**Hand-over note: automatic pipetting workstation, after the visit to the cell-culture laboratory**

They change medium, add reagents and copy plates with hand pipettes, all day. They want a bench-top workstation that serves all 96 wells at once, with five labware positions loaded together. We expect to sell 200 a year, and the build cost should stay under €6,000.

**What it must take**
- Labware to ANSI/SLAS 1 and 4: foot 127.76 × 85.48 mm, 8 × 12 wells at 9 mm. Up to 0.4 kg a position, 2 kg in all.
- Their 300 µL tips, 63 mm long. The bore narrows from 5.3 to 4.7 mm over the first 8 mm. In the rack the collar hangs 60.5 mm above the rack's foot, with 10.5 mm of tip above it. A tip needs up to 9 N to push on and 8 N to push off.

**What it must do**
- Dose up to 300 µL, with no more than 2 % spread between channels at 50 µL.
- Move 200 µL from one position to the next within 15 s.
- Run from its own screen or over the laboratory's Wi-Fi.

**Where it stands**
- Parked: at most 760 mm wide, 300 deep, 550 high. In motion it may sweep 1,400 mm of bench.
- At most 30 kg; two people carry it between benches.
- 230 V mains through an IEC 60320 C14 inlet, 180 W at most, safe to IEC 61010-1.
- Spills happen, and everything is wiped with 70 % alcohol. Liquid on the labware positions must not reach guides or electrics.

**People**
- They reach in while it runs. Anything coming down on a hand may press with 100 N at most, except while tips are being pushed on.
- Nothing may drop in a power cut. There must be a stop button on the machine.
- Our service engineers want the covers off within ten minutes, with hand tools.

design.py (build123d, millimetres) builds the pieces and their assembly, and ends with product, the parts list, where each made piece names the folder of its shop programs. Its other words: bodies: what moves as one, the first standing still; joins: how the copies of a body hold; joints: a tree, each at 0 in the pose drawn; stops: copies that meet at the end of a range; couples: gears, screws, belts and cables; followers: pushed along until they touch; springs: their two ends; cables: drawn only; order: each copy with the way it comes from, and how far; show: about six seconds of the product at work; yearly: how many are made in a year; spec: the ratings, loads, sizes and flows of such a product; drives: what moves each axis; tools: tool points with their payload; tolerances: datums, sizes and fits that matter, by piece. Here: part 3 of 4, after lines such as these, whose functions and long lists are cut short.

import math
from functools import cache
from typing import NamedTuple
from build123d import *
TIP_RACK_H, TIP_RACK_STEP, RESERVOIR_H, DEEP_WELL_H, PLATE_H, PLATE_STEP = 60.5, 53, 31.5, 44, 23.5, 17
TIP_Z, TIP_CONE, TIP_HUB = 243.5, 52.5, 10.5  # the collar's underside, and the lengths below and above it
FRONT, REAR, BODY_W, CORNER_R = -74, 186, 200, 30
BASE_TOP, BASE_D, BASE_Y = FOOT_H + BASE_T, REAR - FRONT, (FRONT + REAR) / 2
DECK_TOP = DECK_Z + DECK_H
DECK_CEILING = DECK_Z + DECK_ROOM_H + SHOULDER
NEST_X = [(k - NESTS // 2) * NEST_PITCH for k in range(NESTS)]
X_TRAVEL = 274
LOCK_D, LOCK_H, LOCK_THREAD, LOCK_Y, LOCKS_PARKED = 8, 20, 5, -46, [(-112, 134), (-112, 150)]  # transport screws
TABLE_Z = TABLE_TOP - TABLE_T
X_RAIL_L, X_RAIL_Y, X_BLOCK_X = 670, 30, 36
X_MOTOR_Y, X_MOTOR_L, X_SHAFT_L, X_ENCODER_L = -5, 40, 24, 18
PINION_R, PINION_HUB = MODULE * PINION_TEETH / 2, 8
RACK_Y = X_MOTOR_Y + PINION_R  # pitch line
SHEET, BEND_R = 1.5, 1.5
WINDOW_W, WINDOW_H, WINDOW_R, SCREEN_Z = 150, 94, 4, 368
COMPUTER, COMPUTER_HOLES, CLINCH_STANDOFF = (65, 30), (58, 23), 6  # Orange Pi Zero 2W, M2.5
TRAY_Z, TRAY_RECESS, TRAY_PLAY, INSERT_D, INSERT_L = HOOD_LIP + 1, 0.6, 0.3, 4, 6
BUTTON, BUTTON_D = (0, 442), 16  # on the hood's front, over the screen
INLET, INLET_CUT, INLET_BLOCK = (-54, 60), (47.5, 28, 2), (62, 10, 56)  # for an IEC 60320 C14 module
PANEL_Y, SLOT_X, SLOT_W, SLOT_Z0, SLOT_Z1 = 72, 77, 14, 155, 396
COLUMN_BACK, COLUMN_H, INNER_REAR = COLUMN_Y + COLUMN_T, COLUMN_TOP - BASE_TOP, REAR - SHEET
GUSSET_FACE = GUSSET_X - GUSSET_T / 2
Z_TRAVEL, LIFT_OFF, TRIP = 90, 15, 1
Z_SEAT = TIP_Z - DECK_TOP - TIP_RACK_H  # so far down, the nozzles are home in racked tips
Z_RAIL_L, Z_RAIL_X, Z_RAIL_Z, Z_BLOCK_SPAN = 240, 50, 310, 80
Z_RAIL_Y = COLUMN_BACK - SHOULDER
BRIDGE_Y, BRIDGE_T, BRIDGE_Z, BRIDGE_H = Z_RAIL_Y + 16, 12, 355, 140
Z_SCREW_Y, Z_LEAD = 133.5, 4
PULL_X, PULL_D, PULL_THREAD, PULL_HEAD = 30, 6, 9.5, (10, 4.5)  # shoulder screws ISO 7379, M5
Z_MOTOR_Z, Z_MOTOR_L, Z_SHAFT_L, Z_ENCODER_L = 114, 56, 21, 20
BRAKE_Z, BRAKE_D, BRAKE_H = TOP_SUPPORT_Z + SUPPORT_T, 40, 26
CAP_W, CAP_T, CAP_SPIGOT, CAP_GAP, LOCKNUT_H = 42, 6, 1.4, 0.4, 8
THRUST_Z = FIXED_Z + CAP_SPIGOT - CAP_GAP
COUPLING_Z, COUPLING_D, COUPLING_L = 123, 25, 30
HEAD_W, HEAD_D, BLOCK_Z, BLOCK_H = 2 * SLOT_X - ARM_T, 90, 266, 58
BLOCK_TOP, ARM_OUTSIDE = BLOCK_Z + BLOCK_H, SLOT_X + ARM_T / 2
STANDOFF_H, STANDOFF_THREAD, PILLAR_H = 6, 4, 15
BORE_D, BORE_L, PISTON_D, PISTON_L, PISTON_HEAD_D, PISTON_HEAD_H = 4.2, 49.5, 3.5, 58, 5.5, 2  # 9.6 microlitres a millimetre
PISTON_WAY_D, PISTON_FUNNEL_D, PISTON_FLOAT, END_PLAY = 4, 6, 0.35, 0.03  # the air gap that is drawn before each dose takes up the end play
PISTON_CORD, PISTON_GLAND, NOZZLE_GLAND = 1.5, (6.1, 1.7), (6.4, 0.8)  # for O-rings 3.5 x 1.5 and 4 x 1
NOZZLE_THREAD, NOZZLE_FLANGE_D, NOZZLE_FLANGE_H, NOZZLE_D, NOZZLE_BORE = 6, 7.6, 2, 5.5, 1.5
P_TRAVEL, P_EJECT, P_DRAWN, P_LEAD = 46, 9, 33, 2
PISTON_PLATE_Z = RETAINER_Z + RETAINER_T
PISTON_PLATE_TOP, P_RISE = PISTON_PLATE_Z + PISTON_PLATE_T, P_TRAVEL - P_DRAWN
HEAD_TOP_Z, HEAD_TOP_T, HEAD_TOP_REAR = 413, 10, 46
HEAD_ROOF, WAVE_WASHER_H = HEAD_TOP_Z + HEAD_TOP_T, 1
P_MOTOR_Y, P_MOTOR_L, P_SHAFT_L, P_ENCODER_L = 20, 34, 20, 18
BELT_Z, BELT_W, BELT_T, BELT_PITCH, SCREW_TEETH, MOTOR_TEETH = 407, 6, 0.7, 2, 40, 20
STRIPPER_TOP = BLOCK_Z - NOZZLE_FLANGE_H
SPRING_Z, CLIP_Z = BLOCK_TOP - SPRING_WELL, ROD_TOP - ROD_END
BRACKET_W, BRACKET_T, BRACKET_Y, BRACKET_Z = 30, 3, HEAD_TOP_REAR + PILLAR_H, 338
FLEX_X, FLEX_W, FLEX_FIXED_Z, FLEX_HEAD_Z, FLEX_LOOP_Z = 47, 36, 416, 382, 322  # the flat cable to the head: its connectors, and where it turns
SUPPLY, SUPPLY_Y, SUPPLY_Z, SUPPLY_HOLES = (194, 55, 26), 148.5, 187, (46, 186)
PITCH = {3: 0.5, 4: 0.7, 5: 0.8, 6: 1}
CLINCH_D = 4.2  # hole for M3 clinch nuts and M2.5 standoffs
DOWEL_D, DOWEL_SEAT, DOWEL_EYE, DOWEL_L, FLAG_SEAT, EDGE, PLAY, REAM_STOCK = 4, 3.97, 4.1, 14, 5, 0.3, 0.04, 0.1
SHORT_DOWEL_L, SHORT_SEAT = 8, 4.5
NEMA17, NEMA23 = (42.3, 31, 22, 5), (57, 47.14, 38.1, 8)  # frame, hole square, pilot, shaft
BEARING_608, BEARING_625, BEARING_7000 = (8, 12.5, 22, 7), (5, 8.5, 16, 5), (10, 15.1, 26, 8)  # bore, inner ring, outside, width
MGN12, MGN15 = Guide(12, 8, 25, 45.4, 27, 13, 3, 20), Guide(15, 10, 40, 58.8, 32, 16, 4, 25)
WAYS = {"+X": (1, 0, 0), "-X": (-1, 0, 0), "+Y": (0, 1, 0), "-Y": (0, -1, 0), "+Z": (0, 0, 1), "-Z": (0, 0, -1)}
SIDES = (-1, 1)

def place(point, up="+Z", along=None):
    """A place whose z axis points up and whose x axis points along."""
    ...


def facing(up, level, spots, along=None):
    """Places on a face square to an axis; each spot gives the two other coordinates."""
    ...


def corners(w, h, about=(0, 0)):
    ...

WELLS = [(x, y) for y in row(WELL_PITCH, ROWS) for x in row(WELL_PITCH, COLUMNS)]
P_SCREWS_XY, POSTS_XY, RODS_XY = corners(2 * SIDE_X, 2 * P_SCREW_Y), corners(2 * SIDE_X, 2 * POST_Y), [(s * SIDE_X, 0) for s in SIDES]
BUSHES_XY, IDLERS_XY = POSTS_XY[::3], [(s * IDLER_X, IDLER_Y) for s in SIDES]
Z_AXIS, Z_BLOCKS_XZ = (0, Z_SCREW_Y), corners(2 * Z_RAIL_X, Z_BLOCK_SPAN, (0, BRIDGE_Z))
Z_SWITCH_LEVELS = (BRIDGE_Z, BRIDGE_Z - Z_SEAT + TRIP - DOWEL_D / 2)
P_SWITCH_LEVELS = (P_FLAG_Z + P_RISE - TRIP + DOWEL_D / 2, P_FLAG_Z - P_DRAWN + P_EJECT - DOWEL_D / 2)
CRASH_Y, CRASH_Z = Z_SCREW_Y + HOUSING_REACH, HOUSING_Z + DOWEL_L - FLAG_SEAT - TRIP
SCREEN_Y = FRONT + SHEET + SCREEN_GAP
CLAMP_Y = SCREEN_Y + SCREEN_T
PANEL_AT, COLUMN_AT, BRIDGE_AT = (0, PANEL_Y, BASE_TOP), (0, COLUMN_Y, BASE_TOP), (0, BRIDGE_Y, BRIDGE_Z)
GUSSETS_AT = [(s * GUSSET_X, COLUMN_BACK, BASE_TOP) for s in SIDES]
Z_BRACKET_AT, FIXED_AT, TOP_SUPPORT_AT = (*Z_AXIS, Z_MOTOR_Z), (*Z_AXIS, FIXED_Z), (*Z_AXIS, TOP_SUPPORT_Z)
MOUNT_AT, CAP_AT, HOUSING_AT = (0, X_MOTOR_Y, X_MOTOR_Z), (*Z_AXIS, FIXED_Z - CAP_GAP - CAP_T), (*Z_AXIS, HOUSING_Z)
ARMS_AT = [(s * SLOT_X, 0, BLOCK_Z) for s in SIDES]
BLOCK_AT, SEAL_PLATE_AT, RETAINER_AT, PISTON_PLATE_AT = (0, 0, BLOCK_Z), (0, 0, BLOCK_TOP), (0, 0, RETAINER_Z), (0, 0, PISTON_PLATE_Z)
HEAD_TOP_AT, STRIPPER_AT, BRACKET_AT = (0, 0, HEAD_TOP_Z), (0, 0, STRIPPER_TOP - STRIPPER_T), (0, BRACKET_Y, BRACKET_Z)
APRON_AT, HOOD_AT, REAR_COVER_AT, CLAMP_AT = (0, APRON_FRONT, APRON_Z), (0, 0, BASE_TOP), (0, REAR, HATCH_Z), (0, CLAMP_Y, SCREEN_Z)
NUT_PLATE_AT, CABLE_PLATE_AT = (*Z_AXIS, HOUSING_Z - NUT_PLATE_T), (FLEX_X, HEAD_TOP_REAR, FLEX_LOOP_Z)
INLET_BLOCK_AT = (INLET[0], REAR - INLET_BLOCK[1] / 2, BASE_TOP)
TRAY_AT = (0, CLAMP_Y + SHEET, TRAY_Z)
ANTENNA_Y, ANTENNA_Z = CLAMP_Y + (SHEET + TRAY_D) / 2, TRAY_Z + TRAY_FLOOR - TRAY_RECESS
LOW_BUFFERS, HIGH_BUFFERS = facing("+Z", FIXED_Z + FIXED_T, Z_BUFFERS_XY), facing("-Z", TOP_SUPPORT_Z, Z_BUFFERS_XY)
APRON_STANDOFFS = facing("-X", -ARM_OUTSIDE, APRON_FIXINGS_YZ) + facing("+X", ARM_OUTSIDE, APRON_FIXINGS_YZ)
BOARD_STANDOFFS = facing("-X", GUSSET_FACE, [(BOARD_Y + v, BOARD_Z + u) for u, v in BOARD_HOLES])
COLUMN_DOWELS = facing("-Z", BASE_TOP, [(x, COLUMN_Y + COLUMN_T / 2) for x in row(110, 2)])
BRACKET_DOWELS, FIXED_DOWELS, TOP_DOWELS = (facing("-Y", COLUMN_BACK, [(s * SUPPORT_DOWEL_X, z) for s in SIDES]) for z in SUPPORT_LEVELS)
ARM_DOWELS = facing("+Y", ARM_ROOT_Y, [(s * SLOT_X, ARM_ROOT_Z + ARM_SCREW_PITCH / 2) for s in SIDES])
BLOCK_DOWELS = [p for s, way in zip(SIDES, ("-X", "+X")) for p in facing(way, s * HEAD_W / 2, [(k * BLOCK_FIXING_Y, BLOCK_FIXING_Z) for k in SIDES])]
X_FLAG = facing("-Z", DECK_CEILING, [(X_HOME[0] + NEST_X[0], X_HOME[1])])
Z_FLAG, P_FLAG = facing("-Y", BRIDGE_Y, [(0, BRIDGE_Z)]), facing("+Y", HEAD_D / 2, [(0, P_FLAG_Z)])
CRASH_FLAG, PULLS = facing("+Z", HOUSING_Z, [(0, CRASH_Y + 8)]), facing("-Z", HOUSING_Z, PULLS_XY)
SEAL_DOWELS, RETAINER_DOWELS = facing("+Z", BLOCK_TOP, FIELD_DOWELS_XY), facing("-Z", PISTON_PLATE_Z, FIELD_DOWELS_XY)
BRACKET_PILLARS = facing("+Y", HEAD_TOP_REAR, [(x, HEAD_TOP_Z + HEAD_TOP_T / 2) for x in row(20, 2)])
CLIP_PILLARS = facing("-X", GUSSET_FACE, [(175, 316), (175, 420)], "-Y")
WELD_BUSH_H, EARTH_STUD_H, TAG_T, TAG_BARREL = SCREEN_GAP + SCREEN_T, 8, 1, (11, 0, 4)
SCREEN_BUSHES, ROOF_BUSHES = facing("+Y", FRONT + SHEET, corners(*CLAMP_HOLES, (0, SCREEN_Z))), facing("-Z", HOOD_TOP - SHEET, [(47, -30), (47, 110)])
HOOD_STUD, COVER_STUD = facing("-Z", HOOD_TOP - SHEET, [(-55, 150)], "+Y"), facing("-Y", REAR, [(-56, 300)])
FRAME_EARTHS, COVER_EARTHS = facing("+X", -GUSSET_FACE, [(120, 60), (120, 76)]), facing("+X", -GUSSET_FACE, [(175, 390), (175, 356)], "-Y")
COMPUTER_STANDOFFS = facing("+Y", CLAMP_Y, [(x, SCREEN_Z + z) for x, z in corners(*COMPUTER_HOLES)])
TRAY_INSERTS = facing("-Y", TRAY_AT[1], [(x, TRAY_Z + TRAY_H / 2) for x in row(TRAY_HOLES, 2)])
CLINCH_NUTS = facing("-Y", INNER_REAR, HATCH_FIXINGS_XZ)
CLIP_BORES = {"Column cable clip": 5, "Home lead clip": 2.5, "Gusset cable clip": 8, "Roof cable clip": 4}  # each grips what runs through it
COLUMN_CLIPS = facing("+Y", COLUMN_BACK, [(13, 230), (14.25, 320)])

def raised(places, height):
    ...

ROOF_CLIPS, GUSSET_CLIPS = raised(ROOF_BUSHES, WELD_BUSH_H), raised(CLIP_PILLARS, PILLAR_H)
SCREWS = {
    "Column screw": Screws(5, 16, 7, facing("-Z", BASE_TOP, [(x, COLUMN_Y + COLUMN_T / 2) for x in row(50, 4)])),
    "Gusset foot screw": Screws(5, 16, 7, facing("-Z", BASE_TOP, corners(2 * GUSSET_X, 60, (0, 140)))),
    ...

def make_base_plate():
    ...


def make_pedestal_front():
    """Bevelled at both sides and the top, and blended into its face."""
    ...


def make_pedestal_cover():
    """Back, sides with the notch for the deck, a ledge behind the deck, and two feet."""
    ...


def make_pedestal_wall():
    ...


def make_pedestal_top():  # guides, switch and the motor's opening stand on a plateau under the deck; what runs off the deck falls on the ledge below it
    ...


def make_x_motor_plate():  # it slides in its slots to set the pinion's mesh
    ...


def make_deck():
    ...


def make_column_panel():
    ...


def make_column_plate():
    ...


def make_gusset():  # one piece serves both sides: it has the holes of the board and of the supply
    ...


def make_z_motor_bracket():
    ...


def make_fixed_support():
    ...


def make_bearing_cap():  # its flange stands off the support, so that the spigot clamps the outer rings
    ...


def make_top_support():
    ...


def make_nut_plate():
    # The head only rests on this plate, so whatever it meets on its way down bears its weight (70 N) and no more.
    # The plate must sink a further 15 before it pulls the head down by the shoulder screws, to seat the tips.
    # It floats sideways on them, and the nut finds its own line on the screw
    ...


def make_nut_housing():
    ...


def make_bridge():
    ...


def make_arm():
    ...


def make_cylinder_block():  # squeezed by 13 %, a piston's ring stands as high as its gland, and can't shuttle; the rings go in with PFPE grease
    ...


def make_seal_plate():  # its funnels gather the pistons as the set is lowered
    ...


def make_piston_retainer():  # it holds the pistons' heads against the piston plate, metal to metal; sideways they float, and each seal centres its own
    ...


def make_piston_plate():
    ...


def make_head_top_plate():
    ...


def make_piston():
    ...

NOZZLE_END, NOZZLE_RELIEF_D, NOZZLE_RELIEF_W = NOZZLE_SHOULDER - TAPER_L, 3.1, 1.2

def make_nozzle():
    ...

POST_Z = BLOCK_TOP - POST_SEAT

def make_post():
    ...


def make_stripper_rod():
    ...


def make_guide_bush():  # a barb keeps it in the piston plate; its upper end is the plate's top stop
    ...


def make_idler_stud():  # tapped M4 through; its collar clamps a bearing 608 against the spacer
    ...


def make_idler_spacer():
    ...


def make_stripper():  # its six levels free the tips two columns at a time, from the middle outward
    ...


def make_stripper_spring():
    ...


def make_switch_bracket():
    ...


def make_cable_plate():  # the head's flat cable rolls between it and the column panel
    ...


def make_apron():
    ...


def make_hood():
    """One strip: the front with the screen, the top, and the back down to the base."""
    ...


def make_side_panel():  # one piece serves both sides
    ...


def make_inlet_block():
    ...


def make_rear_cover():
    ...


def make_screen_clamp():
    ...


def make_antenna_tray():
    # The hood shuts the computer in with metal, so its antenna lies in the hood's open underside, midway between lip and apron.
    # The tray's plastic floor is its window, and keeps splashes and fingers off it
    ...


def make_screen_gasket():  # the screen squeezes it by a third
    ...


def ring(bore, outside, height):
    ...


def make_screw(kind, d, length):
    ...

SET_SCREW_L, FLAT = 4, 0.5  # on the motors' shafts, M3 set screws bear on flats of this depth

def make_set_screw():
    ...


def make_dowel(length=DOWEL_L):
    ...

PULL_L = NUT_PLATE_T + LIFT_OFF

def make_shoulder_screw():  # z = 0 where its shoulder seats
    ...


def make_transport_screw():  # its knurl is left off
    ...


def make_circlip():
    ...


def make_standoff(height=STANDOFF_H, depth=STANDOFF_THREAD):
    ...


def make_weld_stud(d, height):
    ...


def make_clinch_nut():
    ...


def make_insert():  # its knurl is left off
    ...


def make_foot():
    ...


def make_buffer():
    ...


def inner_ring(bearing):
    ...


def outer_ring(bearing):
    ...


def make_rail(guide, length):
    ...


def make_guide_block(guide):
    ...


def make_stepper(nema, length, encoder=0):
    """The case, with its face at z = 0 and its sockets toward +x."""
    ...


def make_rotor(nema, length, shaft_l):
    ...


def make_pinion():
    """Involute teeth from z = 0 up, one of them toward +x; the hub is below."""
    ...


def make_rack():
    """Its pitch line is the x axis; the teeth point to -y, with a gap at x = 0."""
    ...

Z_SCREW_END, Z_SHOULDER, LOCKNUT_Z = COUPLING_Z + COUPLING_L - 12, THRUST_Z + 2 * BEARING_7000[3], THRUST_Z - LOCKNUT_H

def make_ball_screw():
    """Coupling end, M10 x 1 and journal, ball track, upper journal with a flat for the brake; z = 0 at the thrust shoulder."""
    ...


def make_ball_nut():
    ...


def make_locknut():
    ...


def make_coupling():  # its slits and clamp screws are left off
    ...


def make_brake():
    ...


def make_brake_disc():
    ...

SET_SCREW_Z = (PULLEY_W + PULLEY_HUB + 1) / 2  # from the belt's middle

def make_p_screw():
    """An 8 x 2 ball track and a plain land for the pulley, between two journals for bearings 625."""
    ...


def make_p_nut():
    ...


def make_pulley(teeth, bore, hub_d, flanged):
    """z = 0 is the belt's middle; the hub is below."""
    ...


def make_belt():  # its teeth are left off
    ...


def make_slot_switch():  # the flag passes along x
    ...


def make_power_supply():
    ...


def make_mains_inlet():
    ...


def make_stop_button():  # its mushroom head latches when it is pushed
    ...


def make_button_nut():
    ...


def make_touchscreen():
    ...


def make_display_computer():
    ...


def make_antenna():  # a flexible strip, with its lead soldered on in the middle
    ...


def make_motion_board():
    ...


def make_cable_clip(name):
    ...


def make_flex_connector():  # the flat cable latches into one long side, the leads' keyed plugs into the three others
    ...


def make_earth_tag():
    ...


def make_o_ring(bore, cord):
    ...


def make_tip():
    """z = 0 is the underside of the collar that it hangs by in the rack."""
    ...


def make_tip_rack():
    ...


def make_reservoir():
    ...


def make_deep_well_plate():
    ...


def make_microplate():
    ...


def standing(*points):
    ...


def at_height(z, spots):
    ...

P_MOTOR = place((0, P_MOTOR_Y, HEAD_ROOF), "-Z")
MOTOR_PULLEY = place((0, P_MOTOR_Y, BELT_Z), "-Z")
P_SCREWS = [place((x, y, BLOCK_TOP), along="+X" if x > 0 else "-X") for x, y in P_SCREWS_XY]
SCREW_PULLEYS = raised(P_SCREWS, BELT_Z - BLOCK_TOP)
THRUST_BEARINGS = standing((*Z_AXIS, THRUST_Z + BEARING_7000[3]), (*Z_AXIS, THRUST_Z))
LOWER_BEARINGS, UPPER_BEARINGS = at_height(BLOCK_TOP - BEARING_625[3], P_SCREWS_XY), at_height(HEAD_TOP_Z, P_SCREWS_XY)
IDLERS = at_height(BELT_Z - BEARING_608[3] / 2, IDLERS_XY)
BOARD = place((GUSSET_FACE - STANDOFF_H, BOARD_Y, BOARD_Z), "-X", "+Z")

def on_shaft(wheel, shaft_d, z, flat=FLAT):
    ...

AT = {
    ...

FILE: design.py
    "Rack": standing((0, RACK_Y, DECK_CEILING)), "X flag pin": raised(X_FLAG, -FLAG_SEAT),
    "Tip rack": at_height(DECK_TOP, [(x, 0) for x in NEST_X[:2]]), "Racked tip": at_height(DECK_TOP + TIP_RACK_H, [(NEST_X[1] + x, y) for x, y in WELLS]),
    "Reservoir": standing((NEST_X[2], 0, DECK_TOP)), "Deep well plate": standing((NEST_X[3], 0, DECK_TOP)), "Microplate": standing((NEST_X[4], 0, DECK_TOP)),
    "Column plate": standing(COLUMN_AT), "Column panel": standing(PANEL_AT), "Gusset": standing(*GUSSETS_AT), "Column dowel": raised(COLUMN_DOWELS, -DOWEL_L / 2),
    "Z rail": facing("+Y", Z_RAIL_Y, [(s * Z_RAIL_X, Z_RAIL_Z) for s in SIDES], "+Z"), "Z block": facing("+Y", Z_RAIL_Y, Z_BLOCKS_XZ, "+Z"),
    "Z home switch": facing("+Y", COLUMN_BACK, [(0, Z_SWITCH_LEVELS[0])], "+Z"), "Seat switch": facing("+Y", COLUMN_BACK, [(0, Z_SWITCH_LEVELS[1])], "+Z"),
    "Z motor bracket": standing(Z_BRACKET_AT), "Fixed support": standing(FIXED_AT), "Top support": standing(TOP_SUPPORT_AT), "Bearing cap": standing(CAP_AT),
    "Support dowel": raised(BRACKET_DOWELS + FIXED_DOWELS + TOP_DOWELS, -DOWEL_L / 2), "Z buffer": LOW_BUFFERS + HIGH_BUFFERS,
    "Z motor": standing(Z_BRACKET_AT), "Z rotor": standing(Z_BRACKET_AT), "Coupling": standing((*Z_AXIS, COUPLING_Z)),
    "Ball screw": standing((*Z_AXIS, Z_SHOULDER)), "Ball nut": standing(NUT_PLATE_AT), "Locknut": standing((*Z_AXIS, LOCKNUT_Z)),
    "Thrust bearing inner ring": THRUST_BEARINGS, "Thrust bearing outer ring": THRUST_BEARINGS,
    "Top bearing inner ring": standing(TOP_SUPPORT_AT), "Top bearing outer ring": standing(TOP_SUPPORT_AT),
    "Brake": standing((*Z_AXIS, BRAKE_Z)), "Brake disc": standing((*Z_AXIS, BRAKE_Z)),
    "Bridge": standing(BRIDGE_AT), "Nut housing": standing(HOUSING_AT), "Z flag pin": raised(Z_FLAG, -FLAG_SEAT),
    "Nut plate": standing(NUT_PLATE_AT), "Shoulder screw": PULLS, "Crash flag pin": raised(CRASH_FLAG, -FLAG_SEAT), "Crash switch": facing("+Y", CRASH_Y, [(0, CRASH_Z)], "+Z"),
    "Arm": standing(*ARMS_AT), "Arm dowel": raised(ARM_DOWELS, -DOWEL_L / 2), "Block dowel": raised(BLOCK_DOWELS, -DOWEL_L / 2),
    "Cylinder block": standing(BLOCK_AT), "Seal plate": standing(SEAL_PLATE_AT), "Plate dowel": raised(SEAL_DOWELS + RETAINER_DOWELS, -SHORT_SEAT),
    "Piston seal": at_height(BLOCK_TOP - PISTON_GLAND[1] / 2, WELLS), "Nozzle seal": at_height(BLOCK_Z + NOZZLE_GLAND[1] / 2, WELLS),
    "Nozzle": at_height(BLOCK_Z, WELLS), "Tip": at_height(TIP_Z, WELLS),
    "Piston": at_height(PISTON_PLATE_Z - END_PLAY, WELLS), "Piston retainer": standing(RETAINER_AT), "Piston plate": standing(PISTON_PLATE_AT),
    "Guide bush": at_height(PISTON_PLATE_Z, BUSHES_XY), "P nut": at_height(PISTON_PLATE_TOP, P_SCREWS_XY), "P flag pin": raised(P_FLAG, -FLAG_SEAT),

    "Post": at_height(POST_Z, POSTS_XY), "Head top plate": standing(HEAD_TOP_AT), "P screw": P_SCREWS,
    "Wave washer": raised(LOWER_BEARINGS, -WAVE_WASHER_H),
    "Lower bearing inner ring": LOWER_BEARINGS, "Lower bearing outer ring": LOWER_BEARINGS,
    "Upper bearing inner ring": UPPER_BEARINGS, "Upper bearing outer ring": UPPER_BEARINGS,
    "Screw pulley": SCREW_PULLEYS, "Pulley set screw": [on_shaft(p, 8, -SET_SCREW_Z, flat=0) for p in SCREW_PULLEYS],
    "P motor": [P_MOTOR], "P rotor": [P_MOTOR], "Motor pulley": [MOTOR_PULLEY], "Motor set screw": [on_shaft(MOTOR_PULLEY, NEMA17[3], -SET_SCREW_Z)],
    "Belt": standing((0, 0, BELT_Z)), "Idler stud": IDLERS, "Idler inner ring": IDLERS, "Idler outer ring": IDLERS, "Idler spacer": raised(IDLERS, BEARING_608[3]),
    "Stripper": standing(STRIPPER_AT), "Stripper rod": at_height(STRIPPER_TOP, RODS_XY), "Stripper spring": at_height(SPRING_Z, RODS_XY), "Circlip": at_height(CLIP_Z, RODS_XY),
    "Switch bracket": standing(BRACKET_AT), "Bracket pillar": BRACKET_PILLARS, "Cable plate": standing(CABLE_PLATE_AT),
    "Head connector": facing("+Y", HEAD_TOP_REAR + BRACKET_T, [(FLEX_X, FLEX_HEAD_Z)]), "Column connector": facing("-Y", PANEL_Y, [(FLEX_X, FLEX_FIXED_Z)]),
    "P home switch": facing("-Y", BRACKET_Y, [(0, P_SWITCH_LEVELS[0])], "+Z"), "Eject switch": facing("-Y", BRACKET_Y, [(0, P_SWITCH_LEVELS[1])], "+Z"),
    "Apron": standing(APRON_AT), "Apron standoff": APRON_STANDOFFS,
    "Hood": standing(HOOD_AT), "Side panel": standing((-BODY_W / 2, 0, BASE_TOP), (BODY_W / 2 - SHEET, 0, BASE_TOP)),
    "Weld bush": SCREEN_BUSHES + ROOF_BUSHES, "Earth stud": HOOD_STUD + COVER_STUD, "Clinch nut": CLINCH_NUTS, "Rear cover": standing(REAR_COVER_AT),
    "Screen gasket": standing((0, FRONT + SHEET, SCREEN_Z)), "Touchscreen": standing((0, SCREEN_Y, SCREEN_Z)), "Screen clamp": standing(CLAMP_AT),
    "Computer standoff": COMPUTER_STANDOFFS, "Display computer": [place((0, CLAMP_Y + CLINCH_STANDOFF, SCREEN_Z), "+Y", "-X")],
    "Antenna tray": standing(TRAY_AT), "Tray insert": TRAY_INSERTS, "Antenna": standing((0, ANTENNA_Y, ANTENNA_Z)),
    "Motion board": [BOARD], "Board standoff": BOARD_STANDOFFS, "Power supply": [place((-GUSSET_FACE, SUPPLY_Y, SUPPLY_Z), "+X", "+Z")],
    "Inlet block": standing(INLET_BLOCK_AT), "Mains inlet": facing("+Y", REAR, [INLET]), "Earth tag": FRAME_EARTHS + SCREWS["Earth stud screw"].places, "Earth tab": COVER_EARTHS,
    "Stop button": facing("-Y", FRONT, [BUTTON]), "Button nut": facing("+Y", FRONT + SHEET, [BUTTON]),
    "Column cable clip": COLUMN_CLIPS[:1], "Home lead clip": COLUMN_CLIPS[1:], "Clip pillar": CLIP_PILLARS, "Gusset cable clip": GUSSET_CLIPS, "Roof cable clip": ROOF_CLIPS,
    **{name: raised(s.places, s.grip) for name, s in SCREWS.items()},
}


def copies(name, piece):
    return [spot * piece for spot in AT[name]]


def screws(name):
    s = SCREWS[name]
    return copies(name, make_screw(s.kind, s.d, s.length))


if __name__ == "__main__":
    assembly = Compound(children=[
        *copies("Base plate", make_base_plate()),  # Base plate
        *copies("Foot", make_foot()),  # Foot
        *copies("Transport screw", make_transport_screw()),  # Transport screw
        *copies("Pedestal cover", make_pedestal_cover()),  # Pedestal cover
        *copies("Cover clinch nut", make_clinch_nut()),  # Cover clinch nut
        *copies("Pedestal front", make_pedestal_front()),  # Pedestal front
        *copies("Pedestal wall", make_pedestal_wall()),  # Pedestal wall
        *copies("Pedestal top", make_pedestal_top()),  # Pedestal top
        *copies("Wall dowel", make_dowel()),  # Wall dowel
        *copies("X motor plate", make_x_motor_plate()),  # X motor plate
        *copies("X motor", make_stepper(NEMA17, X_MOTOR_L, X_ENCODER_L)),  # X motor
        *copies("X rotor", make_rotor(NEMA17, X_MOTOR_L, X_SHAFT_L)),  # X rotor
        *copies("Pinion", make_pinion()),  # Pinion
        *copies("Pinion set screw", make_set_screw()),  # Pinion set screw
        *copies("X block", make_guide_block(MGN12)),  # X block
        *copies("X buffer", make_buffer()),  # X buffer
        *copies("X home switch", make_slot_switch()),  # X home switch
        *copies("Deck", make_deck()),  # Deck
        *copies("X rail", make_rail(MGN12, X_RAIL_L)),  # X rail
        *copies("Rack", make_rack()),  # Rack
        *copies("X flag pin", make_dowel()),  # X flag pin
        *copies("Tip rack", make_tip_rack()),  # Tip rack
        *copies("Racked tip", make_tip()),  # Racked tip
        *copies("Reservoir", make_reservoir()),  # Reservoir
        *copies("Deep well plate", make_deep_well_plate()),  # Deep well plate
        *copies("Microplate", make_microplate()),  # Microplate
        *copies("Column plate", make_column_plate()),  # Column plate
        *copies("Column panel", make_column_panel()),  # Column panel
        *copies("Gusset", make_gusset()),  # Gusset
        *copies("Column dowel", make_dowel()),  # Column dowel
        *copies("Z rail", make_rail(MGN15, Z_RAIL_L)),  # Z rail
        *copies("Z block", make_guide_block(MGN15)),  # Z block
        *copies("Z home switch", make_slot_switch()),  # Z home switch
        *copies("Seat switch", make_slot_switch()),  # Seat switch
        *copies("Z motor bracket", make_z_motor_bracket()),  # Z motor bracket
        *copies("Fixed support", make_fixed_support()),  # Fixed support
        *copies("Top support", make_top_support()),  # Top support
        *copies("Bearing cap", make_bearing_cap()),  # Bearing cap
        *copies("Support dowel", make_dowel()),  # Support dowel
        *copies("Z buffer", make_buffer()),  # Z buffer
        *copies("Z motor", make_stepper(NEMA23, Z_MOTOR_L, Z_ENCODER_L)),  # Z motor
        *copies("Z rotor", make_rotor(NEMA23, Z_MOTOR_L, Z_SHAFT_L)),  # Z rotor
        *copies("Coupling", make_coupling()),  # Coupling
        *copies("Ball screw", make_ball_screw()),  # Ball screw
        *copies("Ball nut", make_ball_nut()),  # Ball nut
        *copies("Locknut", make_locknut()),  # Locknut
        *copies("Thrust bearing inner ring", inner_ring(BEARING_7000)),  # Thrust bearing inner ring
        *copies("Thrust bearing outer ring", outer_ring(BEARING_7000)),  # Thrust bearing outer ring
        *copies("Top bearing inner ring", inner_ring(BEARING_608)),  # Top bearing inner ring
        *copies("Top bearing outer ring", outer_ring(BEARING_608)),  # Top bearing outer ring
        *copies("Brake", make_brake()),  # Brake
        *copies("Brake disc", make_brake_disc()),  # Brake disc
        *copies("Bridge", make_bridge()),  # Bridge
        *copies("Nut housing", make_nut_housing()),  # Nut housing
        *copies("Nut plate", make_nut_plate()),  # Nut plate
        *copies("Shoulder screw", make_shoulder_screw()),  # Shoulder screw
        *copies("Crash flag pin", make_dowel()),  # Crash flag pin
        *copies("Crash switch", make_slot_switch()),  # Crash switch
        *copies("Z flag pin", make_dowel()),  # Z flag pin
        *copies("Arm", make_arm()),  # Arm
        *copies("Arm dowel", make_dowel()),  # Arm dowel
        *copies("Block dowel", make_dowel()),  # Block dowel
        *copies("Cylinder block", make_cylinder_block()),  # Cylinder block
        *copies("Seal plate", make_seal_plate()),  # Seal plate
        *copies("Plate dowel", make_dowel(SHORT_DOWEL_L)),  # Plate dowel
        *copies("Piston seal", make_o_ring(PISTON_D, PISTON_CORD)),  # Piston seal
        *copies("Nozzle seal", make_o_ring(4, 1)),  # Nozzle seal
        *copies("Nozzle", make_nozzle()),  # Nozzle
        *copies("Tip", make_tip()),  # Tip
        *copies("Piston", make_piston()),  # Piston
        *copies("Piston retainer", make_piston_retainer()),  # Piston retainer
        *copies("Piston plate", make_piston_plate()),  # Piston plate
        *copies("Guide bush", make_guide_bush()),  # Guide bush
        *copies("P nut", make_p_nut()),  # P nut
        *copies("P flag pin", make_dowel()),  # P flag pin
        *copies("Post", make_post()),  # Post
        *copies("Head top plate", make_head_top_plate()),  # Head top plate
        *copies("P screw", make_p_screw()),  # P screw
        *copies("Wave washer", ring(12, 15.8, WAVE_WASHER_H)),  # Wave washer
        *copies("Lower bearing inner ring", inner_ring(BEARING_625)),  # Lower bearing inner ring
        *copies("Lower bearing outer ring", outer_ring(BEARING_625)),  # Lower bearing outer ring
        *copies("Upper bearing inner ring", inner_ring(BEARING_625)),  # Upper bearing inner ring
        *copies("Upper bearing outer ring", outer_ring(BEARING_625)),  # Upper bearing outer ring
        *copies("Screw pulley", make_pulley(SCREW_TEETH, 8, 18, True)),  # Screw pulley
        *copies("Pulley set screw", make_set_screw()),  # Pulley set screw
        *copies("P motor", make_stepper(NEMA17, P_MOTOR_L, P_ENCODER_L)),  # P motor
        *copies("P rotor", make_rotor(NEMA17, P_MOTOR_L, P_SHAFT_L)),  # P rotor
        *copies("Motor pulley", make_pulley(MOTOR_TEETH, NEMA17[3], 16, False)),  # Motor pulley
        *copies("Motor set screw", make_set_screw()),  # Motor set screw
        *copies("Belt", make_belt()),  # Belt
        *copies("Idler stud", make_idler_stud()),  # Idler stud
        *copies("Idler inner ring", inner_ring(BEARING_608)),  # Idler inner ring
        *copies("Idler outer ring", outer_ring(BEARING_608)),  # Idler outer ring
        *copies("Idler spacer", make_idler_spacer()),  # Idler spacer
        *copies("Stripper", make_stripper()),  # Stripper
        *copies("Stripper rod", make_stripper_rod()),  # Stripper rod
        *copies("Stripper spring", make_stripper_spring()),  # Stripper spring
        *copies("Circlip", make_circlip()),  # Circlip
        *copies("Switch bracket", make_switch_bracket()),  # Switch bracket
        *copies("Bracket pillar", make_standoff(PILLAR_H, 8)),  # Bracket pillar
        *copies("Cable plate", make_cable_plate()),  # Cable plate
        *copies("Head connector", make_flex_connector()),  # Head connector
        *copies("Column connector", make_flex_connector()),  # Column connector
        *copies("P home switch", make_slot_switch()),  # P home switch
        *copies("Eject switch", make_slot_switch()),  # Eject switch
        *copies("Apron", make_apron()),  # Apron
        *copies("Apron standoff", make_standoff()),  # Apron standoff
        *copies("Hood", make_hood()),  # Hood
        *copies("Side panel", make_side_panel()),  # Side panel
        *copies("Weld bush", make_weld_stud(3, WELD_BUSH_H)),  # Weld bush
        *copies("Earth stud", make_weld_stud(4, EARTH_STUD_H)),  # Earth stud
        *copies("Clinch nut", make_clinch_nut()),  # Clinch nut
        *copies("Rear cover", make_rear_cover()),  # Rear cover
        *copies("Screen gasket", make_screen_gasket()),  # Screen gasket
        *copies("Touchscreen", make_touchscreen()),  # Touchscreen
        *copies("Screen clamp", make_screen_clamp()),  # Screen clamp
        *copies("Computer standoff", ring(2.5, CLINCH_D, CLINCH_STANDOFF)),  # Computer standoff
        *copies("Display computer", make_display_computer()),  # Display computer
        *copies("Antenna tray", make_antenna_tray()),  # Antenna tray
        *copies("Tray insert", make_insert()),  # Tray insert
        *copies("Antenna", make_antenna()),  # Antenna
        *copies("Motion board", make_motion_board()),  # Motion board
        *copies("Board standoff", make_standoff()),  # Board standoff
        *copies("Power supply", make_power_supply()),  # Power supply
        *copies("Inlet block", make_inlet_block()),  # Inlet block
        *copies("Mains inlet", make_mains_inlet()),  # Mains inlet
        *copies("Earth tag", make_earth_tag()),  # Earth tag
        *copies("Earth tab", make_earth_tag()),  # Earth tab
        *copies("Stop button", make_stop_button()),  # Stop button
        *copies("Button nut", make_button_nut()),  # Button nut
        *copies("Column cable clip", make_cable_clip("Column cable clip")),  # Column cable clip
        *copies("Home lead clip", make_cable_clip("Home lead clip")),  # Home lead clip
        *copies("Gusset cable clip", make_cable_clip("Gusset cable clip")),  # Gusset cable clip
        *copies("Clip pillar", make_standoff(PILLAR_H, 8)),  # Clip pillar
        *copies("Roof cable clip", make_cable_clip("Roof cable clip")),  # Roof cable clip
        *screws("Column screw"),  # Column screw
        *screws("Gusset foot screw"),  # Gusset foot screw
        *screws("Gusset screw"),  # Gusset screw
        *screws("Wall screw"),  # Wall screw
        *screws("Pedestal top screw"),  # Pedestal top screw
        *screws("Pedestal cover screw"),  # Pedestal cover screw
        *screws("Pedestal front screw"),  # Pedestal front screw
        *screws("X rail screw"),  # X rail screw
        *screws("X block screw"),  # X block screw
        *screws("Rack screw"),  # Rack screw
        *screws("X motor screw"),  # X motor screw
        *screws("Motor plate screw"),  # Motor plate screw
        *screws("X switch screw"),  # X switch screw
        *screws("Panel screw"),  # Panel screw
        *screws("Z rail screw"),  # Z rail screw
        *screws("Z block screw"),  # Z block screw
        *screws("Z switch screw"),  # Z switch screw
        *screws("Motor bracket screw"),  # Motor bracket screw
        *screws("Fixed support screw"),  # Fixed support screw
        *screws("Top support screw"),  # Top support screw
        *screws("Z motor screw"),  # Z motor screw
        *screws("Bearing cap screw"),  # Bearing cap screw
        *screws("Ball nut screw"),  # Ball nut screw
        *screws("Nut housing screw"),  # Nut housing screw
        *screws("Brake screw"),  # Brake screw
        *screws("Arm screw"),  # Arm screw
        *screws("Block screw"),  # Block screw
        *screws("Seal plate screw"),  # Seal plate screw
        *screws("Stripper screw"),  # Stripper screw
        *screws("Retainer screw"),  # Retainer screw
        *screws("P nut screw"),  # P nut screw
        *screws("Post foot screw"),  # Post foot screw
        *screws("Post top screw"),  # Post top screw
        *screws("P motor screw"),  # P motor screw
        *screws("Idler screw"),  # Idler screw
        *screws("Switch bracket screw"),  # Switch bracket screw
        *screws("P switch screw"),  # P switch screw
        *screws("Apron screw"),  # Apron screw
        *screws("Board screw"),  # Board screw
        *screws("Supply screw"),  # Supply screw
        *screws("Earth screw"),  # Earth screw
        *screws("Earth stud screw"),  # Earth stud screw
        *screws("Roof clip screw"),  # Roof clip screw
        *screws("Column clip screw"),  # Column clip screw
        *screws("Gusset clip screw"),  # Gusset clip screw
        *screws("Cable plate screw"),  # Cable plate screw
        *screws("Head connector screw"),  # Head connector screw
        *screws("Column connector screw"),  # Column connector screw
        *screws("Crash switch screw"),  # Crash switch screw
        *screws("Inlet block screw"),  # Inlet block screw
        *screws("Screen clamp screw"),  # Screen clamp screw
        *screws("Computer screw"),  # Computer screw
        *screws("Tray screw"),  # Tray screw
        *screws("Hood screw"),  # Hood screw
        *screws("Rear cover screw"),  # Rear cover screw
        *screws("Inlet screw"),  # Inlet screw
    ])


# ---------------------------------------------------------------- the product
def every(*names):
    return [f"{name}-{k + 1}" for name in names for k in range(len(AT[name]))]


def made(material, finish, *names):
    return {name: {"folder": name.lower().replace(" ", "_"), "material": material, "finish": finish} for name in names}


def bought(what, material, finish, grams, *threads, **more):
    return {"bought": what, "material": material, "finish": finish, "grams": grams, **({"threads": list(threads)} if threads else {}), **more}


def thread(male, d, start, end, pitch=None):
    return {"male": male, "d": d, "pitch": pitch or PITCH[d], "from": list(start), "to": list(end)}


def tapped_square(side, z, depth):
    return [thread(False, 3, (x, y, z), (x, y, z - depth)) for x, y in corners(side, side)]


def alike(entry, *names):
    return {name: dict(entry) for name in names}


ALLOY, SHEET_ALLOY, STAINLESS, STEEL = "aluminium 6061-T6", "aluminium 5052-H32", "stainless steel 303", "steel"
WHITE, SILVER = "#eeeeee paint", "aluminium"
X_STEPPER = "NEMA 17 closed-loop stepper motor 24 V 1.5 A 0.45 N m with 1000-line open-collector encoder"
Z_STEPPER = "NEMA 23 closed-loop stepper motor 24 V 2 A 1.2 N m with 1000-line open-collector encoder"
P_STEPPER = "NEMA 17 closed-loop stepper motor 24 V 1.3 A 0.28 N m with 1000-line open-collector encoder"
BALL_SCREW, P_BALL_SCREW = "ball screw SFU1204, 12 x 4 lead, machined ends", "ball screw SFK0802, 8 x 2 lead, preloaded by its balls, machined ends"
BRAKE, ANGULAR_BEARING = "power-off brake 24 V 6 W 0.5 N m", "angular contact ball bearing 7000, 10 x 26 x 8, matched for pairs"
TIP = "pipette tip 300 microlitres"

PIECES = {
    **made(ALLOY, SILVER, "Base plate", "Pedestal wall", "Pedestal top", "X motor plate", "Deck", "Z motor bracket", "Fixed support", "Top support", "Bearing cap",
           "Nut housing", "Nut plate", "Arm", "Cylinder block", "Seal plate", "Piston retainer", "Piston plate", "Head top plate", "Inlet block"),
    **made(ALLOY, "black anodised aluminium", "Column plate", "Gusset", "Bridge"),
    **made(SHEET_ALLOY, SILVER, "Column panel", "Apron", "Switch bracket", "Cable plate", "Screen clamp"),
    **made(SHEET_ALLOY, WHITE, "Hood", "Side panel", "Rear cover", "Pedestal cover"),
    **made(STAINLESS, "stainless steel", "Nozzle", "Post", "Stripper rod", "Idler stud", "Idler spacer", "Stripper"),
    **made("stainless steel 304", "stainless steel", "Piston", "Stripper spring"),
    **made(ALLOY, WHITE, "Pedestal front"),
    **made("acetal (POM)", "white plastic", "Guide bush"),
    **made("foam", "black foam", "Screen gasket"),
    **made("FR4", "green", "Motion board"),
    **made("PETG", "white plastic", "Antenna tray"),
    **{name: {"bought": f"{s.kind} M{s.d}x{s.length}"} for name, s in SCREWS.items()},
    **alike({"bought": f"ISO2338 {DOWEL_D}x{DOWEL_L}"}, "Wall dowel", "Column dowel", "Support dowel", "Arm dowel", "Block dowel", "X flag pin", "Z flag pin", "P flag pin", "Crash flag pin"),
    "Plate dowel": {"bought": f"ISO2338 {DOWEL_D}x{SHORT_DOWEL_L}"},
    "Shoulder screw": bought(f"shoulder screw ISO 7379, {PULL_D} x {PULL_L}, M5", STEEL, "blackened steel", 9, thread(True, 5, (0, 0, 0), (0, 0, -PULL_THREAD))),
    "Transport screw": bought("knurled thumb screw M4, head 8 x 20", STAINLESS, "stainless steel", 8, thread(True, 4, (0, 0, 0), (0, 0, -LOCK_THREAD))),
    **alike({"bought": f"ISO4026 M3x{SET_SCREW_L}"}, "Pinion set screw", "Pulley set screw", "Motor set screw"),
    **alike({"bought": "BEARING 608"}, "Top bearing inner ring", "Top bearing outer ring", "Idler inner ring", "Idler outer ring"),
    **alike({"bought": "BEARING 625"}, "Lower bearing inner ring", "Lower bearing outer ring", "Upper bearing inner ring", "Upper bearing outer ring"),
    "Thrust bearing inner ring": bought(ANGULAR_BEARING, STEEL, STEEL, 6), "Thrust bearing outer ring": bought(ANGULAR_BEARING, STEEL, STEEL, 13),
    "Cover clinch nut": {"bought": "CLINCH M3"}, "Clinch nut": {"bought": "CLINCH M3"}, "Computer standoff": {"bought": "STANDOFF M2.5x6"}, "Circlip": {"bought": "DIN6799 4"},
    "Piston seal": {"bought": f"ORING {PISTON_D}x{PISTON_CORD}", "material": "rubber FKM"}, "Nozzle seal": {"bought": "ORING 4x1", "material": "rubber FKM"},
    "Wave washer": bought("wave spring washer 12 x 15.8, bearing preload 100 N at 1 mm", "spring steel", STEEL, 0.2),
    "Foot": bought("rubber foot 30 x 18 on an M6 stud", "rubber", "black rubber", 16, thread(True, 6, (0, 0, 0), (0, 0, -8))),
    **alike(bought("polyurethane buffer 8 x 8, 90 Shore A, on an M3 stud", "polyurethane rubber", "black rubber", 1, thread(True, 3, (0, 0, 0), (0, 0, -5))), "X buffer", "Z buffer"),
    **alike(bought("hexagon standoff M3 x 6, male and female", "brass", "brass", 1.3, thread(True, 3, (0, 0, 0), (0, 0, -6)),
                   thread(False, 3, (0, 0, STANDOFF_H), (0, 0, STANDOFF_H - STANDOFF_THREAD))), "Apron standoff", "Board standoff"),
    **alike(bought(f"hexagon standoff M3 x {PILLAR_H}, male and female", "brass", "brass", 3.2, thread(True, 3, (0, 0, 0), (0, 0, -6)),
                   thread(False, 3, (0, 0, PILLAR_H), (0, 0, PILLAR_H - 8))), "Bracket pillar", "Clip pillar"),
    "Weld bush": bought("capacitor-discharge weld stud 6 x 7, tapped M3", SHEET_ALLOY, SILVER, 0.4, thread(False, 3, (0, 0, WELD_BUSH_H), (0, 0, 1))),
    "Earth stud": bought("capacitor-discharge weld stud 6 x 8, tapped M4", SHEET_ALLOY, SILVER, 0.4, thread(False, 4, (0, 0, EARTH_STUD_H), (0, 0, 1))),
    "X rail": bought(f"profile rail MGN12 x {X_RAIL_L}", STEEL, STEEL, 435), "Z rail": bought(f"profile rail MGN15 x {Z_RAIL_L}", STEEL, STEEL, 255),
    "X block": bought("profile rail block MGN12H, preloaded", STEEL, STEEL, 54, *tapped_square(MGN12.holes, MGN12.height, 4)),
    "Z block": bought("profile rail block MGN15H, preloaded", STEEL, STEEL, 92, *tapped_square(MGN15.holes, MGN15.height, 4)),
    "X motor": bought(X_STEPPER, STEEL, "black paint", 290, *tapped_square(NEMA17[1], 0, 4.5)), "X rotor": bought(X_STEPPER, STEEL, STEEL, 70),
    "Z motor": bought(Z_STEPPER, STEEL, "black paint", 600), "Z rotor": bought(Z_STEPPER, STEEL, STEEL, 200),
    "P motor": bought(P_STEPPER, STEEL, "black paint", 290, *tapped_square(NEMA17[1], 0, 4.5)), "P rotor": bought(P_STEPPER, STEEL, STEEL, 90),
    "Pinion": bought("spur pinion module 1, 18 teeth, bore 5, hardened", "steel C45", "blackened steel", 22, thread(False, 3, (7, 0, -PINION_HUB / 2), (2, 0, -PINION_HUB / 2))),
    "Rack": bought("gear rack module 1, 8 x 12 x 597, drilled, hardened", "steel C45", "blackened steel", 405),
    "Ball screw": bought(BALL_SCREW, STEEL, STEEL, 240, thread(True, 10, (0, 0, LOCKNUT_Z - 2 - Z_SHOULDER), (0, 0, THRUST_Z + 1.5 - Z_SHOULDER), 1)),
    "Ball nut": bought(BALL_SCREW, STEEL, STEEL, 110),
    "Locknut": bought("bearing locknut M10x1, self-locking", STEEL, "blackened steel", 9, thread(False, 10, (0, 0, 0), (0, 0, LOCKNUT_H), 1)),
    "Coupling": bought("clamp coupling 25 x 30, bores 8 and 8, 3 N m", "aluminium", SILVER, 35),
    "Brake": bought(BRAKE, STEEL, "blackened steel", 200), "Brake disc": bought(BRAKE, STEEL, STEEL, 20),
    "P screw": bought(P_BALL_SCREW, STEEL, STEEL, 33), "P nut": bought(P_BALL_SCREW, STEEL, STEEL, 20),
    "Screw pulley": bought(f"pulley GT2, {SCREW_TEETH} teeth, bore 8", "aluminium", SILVER, 14, thread(False, 3, (9, 0, -SET_SCREW_Z), (3.5, 0, -SET_SCREW_Z))),
    "Motor pulley": bought(f"pulley GT2, {MOTOR_TEETH} teeth, bore 5", "aluminium", SILVER, 5, thread(False, 3, (8, 0, -SET_SCREW_Z), (2, 0, -SET_SCREW_Z))),
    "Belt": bought("toothed belt GT2, 6 wide, 488 long, endless", "rubber CR", "black rubber", 4),
    **alike(bought("optical slot switch 5 to 24 V 15 mA, NPN, on when dark, with lead and plug", "PBT-GF30", "black plastic", 4),
            "X home switch", "Z home switch", "Seat switch", "Crash switch", "P home switch", "Eject switch"),
    **alike(bought("latching connector block for flat cable, 12 ways at 1.25, 50 V 1.4 A", "PBT-GF30", "white plastic", 4), "Head connector", "Column connector"),
    "Power supply": bought("enclosed power supply 100 to 240 V in, 24 V 200 W out, fanless", "aluminium", "black anodised aluminium", 470),
    "Mains inlet": bought("mains inlet IEC 60320 C14 250 V 10 A with two-pole switch and T2.5 A fuse", "PA6 V0", "black plastic", 35),
    "Earth tag": bought("earth ring terminal M4, serrated", "copper", "tin", 1), "Earth tab": bought("earth tab 6.3 for M4, serrated, with latching receptacle", "brass", "tin", 2),
    "Stop button": bought("latching stop button 16 mm, mushroom head 29, twist to release, normally closed, positive opening, 24 V 3 A", "PA6", "red plastic", 25, thread(True, BUTTON_D, (0, 0, 0), (0, 0, -12), 1)),
    "Button nut": bought("panel nut M16x1", "brass", "nickel", 3, thread(False, BUTTON_D, (0, 0, 0), (0, 0, 3), 1)),
    "Touchscreen": bought("7 inch capacitive touchscreen display module 5 V 2.5 W, HDMI and USB", "glass", "#3a78c2 plastic", 190),
    "Display computer": bought("single-board computer Orange Pi Zero 2W, 5 V 3 W, Wi-Fi on a U.FL socket, with right-angle header", "FR4", "green plastic", 14),
    "Antenna": bought("self-adhesive Wi-Fi antenna 2.4 and 5 GHz, 40 x 7, with coaxial lead and U.FL plug", "polyimide", "black plastic", 0.6),
    "Tray insert": {"bought": f"INSERT M3x{INSERT_L}"},
    **{name: bought(f"nylon cable clip {d} mm", "PA6", "white plastic", 0.6) for name, d in CLIP_BORES.items()},
    "Tip": bought(TIP, "PP", "#9fd3e3 plastic", 0.35), "Racked tip": bought(TIP, "PP", "clear", 0.35, prop=True),
    "Tip rack": bought("rack for 96 tips, ANSI/SLAS", "PP", "#262626 plastic", 70, prop=True),
    "Reservoir": bought("reagent reservoir 240 ml, ANSI/SLAS", "PP", "#7cc8e6 plastic", 45, prop=True),
    "Deep well plate": bought("96 deep-well plate 2.2 ml, ANSI/SLAS", "PP", "#e4e4e6 plastic", 95, prop=True),
    "Microplate": bought("96-well microplate, ANSI/SLAS", "PS", "#dcdde0 plastic", 70, prop=True),
}
PIECES["Nozzle"]["threads"] = [thread(True, 4, (0, 0, NOZZLE_RELIEF_W), (0, 0, NOZZLE_THREAD))]
PIECES["Cylinder block"]["threads"] = [thread(False, 4, (x, y, NOZZLE_GLAND[1]), (x, y, NOZZLE_THREAD + 1.5)) for x, y in WELLS]

BODIES = {
    "frame": ["Base plate-1"],
    "deck": every("Deck", "X rail", "X rail screw", "Rack", "Rack screw", "X flag pin", "Tip rack", "Racked tip", "Reservoir", "Deep well plate", "Microplate"),
    "x rotor": every("X rotor", "Pinion", "Pinion set screw"),
    "z screw": every("Ball screw", "Z rotor", "Coupling", "Locknut", "Thrust bearing inner ring", "Top bearing inner ring", "Brake disc"),
    "nut": every("Nut plate", "Ball nut", "Ball nut screw", "Crash flag pin"),
    "head": every("Cylinder block", "Bridge", "Z block", "Z block screw", "Z flag pin", "Nut housing", "Nut housing screw", "Shoulder screw", "Crash switch", "Crash switch screw",
                  "Arm", "Arm screw", "Arm dowel", "Block screw", "Block dowel", "Seal plate", "Seal plate screw", "Piston seal", "Nozzle seal", "Nozzle", "Tip", "Post", "Post foot screw",
                  "Post top screw", "Head top plate", "Wave washer", "Lower bearing outer ring", "Upper bearing outer ring", "P motor", "P motor screw", "Belt",
                  "Idler stud", "Idler spacer", "Idler inner ring", "Idler screw", "Stripper spring", "Bracket pillar", "Switch bracket", "Switch bracket screw", "P home switch",
                  "Eject switch", "P switch screw", "Apron", "Apron standoff", "Apron screw", "Cable plate", "Cable plate screw", "Head connector", "Head connector screw")
    + every("Plate dowel")[:2],
    "piston plate": every("Piston plate", "Piston retainer", "Retainer screw", "Piston", "Guide bush", "P nut", "P nut screw", "P flag pin") + every("Plate dowel")[2:],
    "stripper": every("Stripper", "Stripper rod", "Stripper screw", "Circlip"),
    "p rotor": every("P rotor", "Motor pulley", "Motor set screw"),
    **{f"p screw {k}": [f"{name}-{k}" for name in ("P screw", "Screw pulley", "Pulley set screw", "Lower bearing inner ring", "Upper bearing inner ring")] for k in (1, 2, 3, 4)},
    **{f"idler {k}": [f"Idler outer ring-{k}"] for k in (1, 2)},
}


def joined(how, name, hosts):
    """Joins the copies of a piece to their hosts, in equal shares."""
    own = every(name)
    return [[copy, hosts[k * len(hosts) // len(own)], how] for k, copy in enumerate(own)]


JOINS = [
    *joined("weld", "Side panel", every("Hood")),  # TIG, ground flush
    *joined("weld", "Weld bush", every("Hood")), *joined("weld", "Earth stud", every("Hood", "Rear cover")),  # stud welds, which leave no mark outside
    # self-clinching: the sheet flows into their undercuts
    *joined("press", "Clinch nut", every("Hood")), *joined("press", "Computer standoff", every("Screen clamp")), *joined("press", "Cover clinch nut", every("Pedestal cover")),
    *joined("glue", "Screen gasket", every("Hood")), *joined("glue", "Touchscreen", every("Screen gasket")),  # foam with adhesive on both faces
    *joined("press", "Tray insert", every("Antenna tray")),  # heat-set
    *joined("glue", "Antenna", every("Antenna tray")),  # by its own acrylic adhesive
    *joined("press", "Wall dowel", ["Pedestal wall-2"]), *joined("press", "Column dowel", every("Column plate")),
    *joined("press", "Support dowel", every("Z motor bracket", "Fixed support", "Top support")),
    *joined("press", "Arm dowel", every("Arm")), *joined("press", "Block dowel", every("Cylinder block")),
    *joined("press", "X flag pin", every("Deck")), *joined("press", "Z flag pin", every("Bridge")), *joined("press", "P flag pin", every("Piston plate")),
    *joined("press", "Guide bush", every("Piston plate")), *joined("snap", "Guide bush", every("Piston plate")),
    *joined("press", "Crash flag pin", every("Nut plate")), *joined("press", "Plate dowel", every("Cylinder block", "Piston plate")),
    *joined("press", "Top bearing inner ring", every("Ball screw")),
    *joined("press", "Lower bearing inner ring", every("P screw")), *joined("press", "Upper bearing inner ring", every("P screw")),
    ["Coupling-1", "Ball screw-1", "clamp"], ["Coupling-1", "Z rotor-1", "clamp"],
    *joined("press", "Tip", every("Nozzle")),  # the tips only wedge on their tapers, and the stripper pushes them off in its last 5 mm
    *joined("rests", "Racked tip", ["Tip rack-2"]),
    *[[copy, "Deck-1", "rests"] for copy in every("Tip rack", "Reservoir", "Deep well plate", "Microplate")],
]


def spindle(name, on, at):
    return {"name": name, "type": "hinge", "on": on, "moves": name, "at": list(at), "axis": [0, 0, 1]}

JOINTS = [
    {"name": "deck", "type": "slide", "on": "frame", "moves": "deck", "at": [0, 0, DECK_CEILING], "axis": [1, 0, 0], "range": [-X_TRAVEL, X_TRAVEL]},
    # the whole lift takes tips of 50 mm to the wells' floors; longer tips land before that, the head lifts off its nut, and the crash switch ends the move
    {"name": "lift", "type": "slide", "on": "frame", "moves": "nut", "at": list(NUT_PLATE_AT), "axis": [0, 0, 1], "range": [-Z_TRAVEL, 0]},
    {"name": "lift-off", "type": "slide", "on": "nut", "moves": "head", "at": [0, BRIDGE_Y, BRIDGE_Z], "axis": [0, 0, 1], "range": [0, LIFT_OFF], "after": {"lift": -Z_SEAT},
     "holds_by": "load"},  # what the head lands on lifts it, and its weight brings it back
    {"name": "pistons", "type": "slide", "on": "head", "moves": "piston plate", "at": [0, 0, PISTON_PLATE_Z], "axis": [0, 0, 1], "range": [-P_DRAWN, P_RISE]},
    {"name": "eject", "type": "slide", "on": "head", "moves": "stripper", "at": [0, 0, STRIPPER_TOP], "axis": [0, 0, 1], "range": [-P_EJECT, 0]},
    spindle("x rotor", "frame", (0, X_MOTOR_Y, TABLE_Z)), spindle("z screw", "frame", (*Z_AXIS, Z_SHOULDER)), spindle("p rotor", "head", (0, P_MOTOR_Y, HEAD_ROOF)),
    *[spindle(f"p screw {k}", "head", (*xy, BELT_Z)) for k, xy in enumerate(P_SCREWS_XY, 1)],
    *[spindle(f"idler {k}", "head", (*xy, BELT_Z)) for k, xy in enumerate(IDLERS_XY, 1)],
]
COUPLES = [
    {"follows": "x rotor", "drive": "deck", "ratio": -math.degrees(1 / PINION_R), "between": ["Pinion-1", "Rack-1"]},
    {"follows": "z screw", "drive": "lift", "ratio": -360 / Z_LEAD, "between": ["Ball screw-1", "Ball nut-1"], "unit": True},
    *[{"follows": f"p screw {k}", "drive": "pistons", "ratio": -360 / P_LEAD, "between": [f"P screw-{k}", f"P nut-{k}"], "unit": True} for k in (1, 2, 3, 4)],
    {"follows": "p rotor", "drive": "p screw 4", "between": ["Motor pulley-1", "Screw pulley-4"], "belt": "Belt-1"},  # the one belt turns all four screws
    # the belt isn't crossed: the idlers run on its back
    *[{"follows": f"idler {k}", "drive": f"p screw {2 * k}", "between": [f"Idler outer ring-{k}", f"Screw pulley-{2 * k}"], "belt": "Belt-1", "crossed": True} for k in (1, 2)],
]


def put(way, travel, *names, **more):
    """A step of the assembly. A name stands for all copies of a piece, for one copy, or for a group."""
    step = {"put": [copy for name in names for copy in (every(name) if name in AT else [name])], **more}
    return {**step, "from": list(WAYS[way]), "travel": travel} if way else step


def begin(*names):
    return put(None, 0, *names)


def drive_in(*names, travel=None):
    """Screws, studs and pins, each along its own axis."""
    steps = []
    for name in names:
        for way, axis in WAYS.items():
            some = [copy for copy, spot in zip(every(name), AT[name]) if spot.z_axis.direction.dot(Vector(axis)) > 0.9]
            if some:
                steps.append(put(way, travel or (SCREWS[name].length + 10 if name in SCREWS else 10), *some))
    return steps


def earth(way, tag, screw):
    return put(way, 10, f"Earth {tag}"), put(way, 20, f"Earth {screw}")


def group(name, *steps):
    return {"group": name, "steps": list(steps)}


COLUMN_STEPS = [
    begin("Column plate"), *drive_in("Column dowel"),
    put("+Y", 20, "Z rail", "Z home switch", "Seat switch"), *drive_in("Z rail screw", "Z switch screw", "Column cable clip", "Home lead clip", "Column clip screw"),
    put("+Z", 180, "Z block-1", "Z block-3"), put("+Z", 100, "Z block-2", "Z block-4"),
    group("bridge", begin("Bridge"), *drive_in("Z flag pin")), put("+Y", 30, "@bridge"), *drive_in("Z block screw"),
    group("spindle",
          begin("Ball screw", "Ball nut"), group("nut plate", begin("Nut plate"), *drive_in("Crash flag pin")), put("+Z", 150, "@nut plate"), *drive_in("Ball nut screw"),
          group("nut housing", begin("Nut housing"), *drive_in("Crash switch", "Crash switch screw")), put("+Z", 140, "@nut housing"), put("-Z", 45, "Shoulder screw"),
          put("-Z", 60, "Fixed support"),
          *[put("-Z", 50, f"Thrust bearing inner ring-{k}", f"Thrust bearing outer ring-{k}") for k in (1, 2)],
          put("-Z", 30, "Locknut"), put("-Z", 30, "Bearing cap"), *drive_in("Bearing cap screw"),
          put("+Z", 40, "Top bearing inner ring", "Top bearing outer ring"), put("+Z", 40, "Top support"),
          put("+Z", 30, "Brake", "Brake disc"), *drive_in("Brake screw", "Z buffer"),
          put("-Y", 10, *every("Support dowel")[2:])),
    group("motor bracket", begin("Z motor bracket"), put("-Y", 10, *every("Support dowel")[:2])), put("+Y", 20, "@motor bracket"),
    put("+Y", 50, "@spindle"), put("-Z", 50, "Coupling"),
    *drive_in("Motor bracket screw", "Fixed support screw", "Top support screw"), *drive_in("Nut housing screw", travel=50),
    group("left gusset", begin("Gusset-1"), put("+X", 20, "Power supply"), *drive_in("Supply screw"),
          *[step for k, tag in enumerate(("tag-1", "tag-2", "tab-1", "tab-2"), 1) for step in earth("+X", tag, f"screw-{k}")]),
    put("+Y", 110, "@left gusset"),
    group("right gusset", begin("Gusset-2"), *drive_in("Board standoff", "Clip pillar"), put("-X", 20, "Motion board", "Gusset cable clip"), *drive_in("Board screw", "Gusset clip screw")),
    put("+Y", 110, "@right gusset"), *drive_in("Gusset screw"),
    put("-Y", 20, "Column panel"), *drive_in("Panel screw", "Column connector", "Column connector screw"),
]
DECK_STEPS = [
    begin("Deck"), *drive_in("X flag pin"),
    *[step for k in (1, 2) for step in (
        group(f"x guide {k}", begin(f"X rail-{k}"), put("-X", 330, f"X block-{k}"), put("+X", 330, f"X block-{k + 2}")), put("-Z", 20, f"@x guide {k}"))],
    put("-Z", 20, "Rack"), *drive_in("X rail screw", "Rack screw"),
    group("pedestal",
          begin("Pedestal wall-2"), *drive_in("Wall dowel"), put("+Z", 20, "Pedestal top"), put("-Z", 20, "Pedestal wall-1"), *drive_in("Pedestal top screw"),
          *drive_in("X buffer", "X home switch", "X switch screw")),
    put("-Z", 30, "@pedestal"), *drive_in("X block screw", travel=75),
]
HEAD_STEPS = [
    begin("Cylinder block"), *drive_in("Block dowel"), put("+Z", 10, *every("Plate dowel")[:2]),
    put("+Z", 20, "Post"), *drive_in("Post foot screw", travel=70),
    put("-Z", 10, "Nozzle seal"), put("-Z", 10, "Nozzle"),
    put("+Z", 10, "Piston seal"), put("+Z", 100, "Seal plate"), *drive_in("Seal plate screw"),
    put("+Z", 40, "Stripper spring", "Wave washer"),
    *[step for k in (1, 2) for step in (group(f"rod {k}", begin(f"Stripper rod-{k}"), put("-X", 10, f"Circlip-{k}")), put("+Z", 90, f"@rod {k}"))],
    put("-Z", 25, "Stripper"), *drive_in("Stripper screw"),
    group("piston set",
          begin("Piston retainer"), put("+Z", 70, "Piston"),
          group("piston plate", begin("Piston plate"), put("+Z", 20, "Guide bush"), put("-Z", 10, *every("Plate dowel")[2:]), *drive_in("P flag pin")),
          put("+Z", 20, "@piston plate"), *drive_in("Retainer screw"),
          *[put("+Z", 70, f"P screw-{k}", f"P nut-{k}") for k in (1, 2, 3, 4)],
          # each bearing is pressed on by its inner ring, with the anvil on the screw's other end
          *[put("-Z", 15, f"Lower bearing inner ring-{k}", f"Lower bearing outer ring-{k}") for k in (1, 2, 3, 4)],
          *drive_in("P nut screw"),  # with the set standing in a jig that has the cylinder block's bearing seats and posts
          put("+Z", 30, "Screw pulley"), *[put("+Z", 15, f"Upper bearing inner ring-{k}", f"Upper bearing outer ring-{k}") for k in (1, 2, 3, 4)]),
    put("+Z", 120, "@piston set"),  # the bushes take their posts before the pistons reach the funnels, and the bearings slide into their seats last
    put(None, 0, "Belt", in_place="wound"),  # an endless belt, laid slack over the pulleys' flanges
    group("head top",
          begin("Head top plate"),
          group("p motor", begin("P motor", "P rotor"), put("-Z", 25, "Motor pulley"), *drive_in("Motor set screw")), put("+Z", 30, "@p motor"), *drive_in("P motor screw"),
          *[step for k in (1, 2) for step in (
              group(f"idler {k}", begin(f"Idler stud-{k}"), put("+Z", 15, f"Idler inner ring-{k}", f"Idler outer ring-{k}"), put("+Z", 10, f"Idler spacer-{k}")),
              put("-Z", 20, f"@idler {k}"))],
          *drive_in("Idler screw")),
    put("+Z", 30, "@head top"), *drive_in("Post top screw"),
    *drive_in("Pulley set screw"),  # with the belt tight and the retainer run down flat on the seal plate: this times the four screws
    group("p switches", begin("Switch bracket"), *drive_in("P home switch", "Eject switch", "P switch screw")),
    *drive_in("Bracket pillar"), put("+Y", 20, "@p switches"), *drive_in("Switch bracket screw"),
    put("+Y", 20, "Cable plate"), *drive_in("Cable plate screw", "Head connector", "Head connector screw"),
    put("-X", 20, "Arm-1"), put("+X", 20, "Arm-2"), *drive_in("Block screw", "Arm dowel", "Apron standoff"),
    put("-Y", 125, "Apron"), *drive_in("Apron screw"),
]
HOOD_STEPS = [
    begin("Hood"), *drive_in("Weld bush", "Clinch nut"), put("-Z", 10, "Earth stud-1"), put("-X", 20, "Side panel-1"), put("+X", 20, "Side panel-2"),
    *earth("-Z", "tag-3", "stud screw-1"), *drive_in("Roof cable clip", "Roof clip screw"),
    put("-Y", 35, "Stop button"), put("+Y", 35, "Button nut"),
    *[put(None, 0, name, path=[[0, 30, 0], [0, 0, -200]]) for name in ("Screen gasket", "Touchscreen")],
    group("computer", begin("Screen clamp"), put("-Y", 10, "Computer standoff"), put("+Y", 10, "Display computer"), *drive_in("Computer screw"),
          group("antenna", begin("Antenna tray"), *drive_in("Tray insert"), put("+Z", 15, "Antenna")), put("+Y", 10, "@antenna"), *drive_in("Tray screw")),
    put(None, 0, "@computer", path=[[0, 30, 0], [0, 0, -200]]), *drive_in("Screen clamp screw"),
]
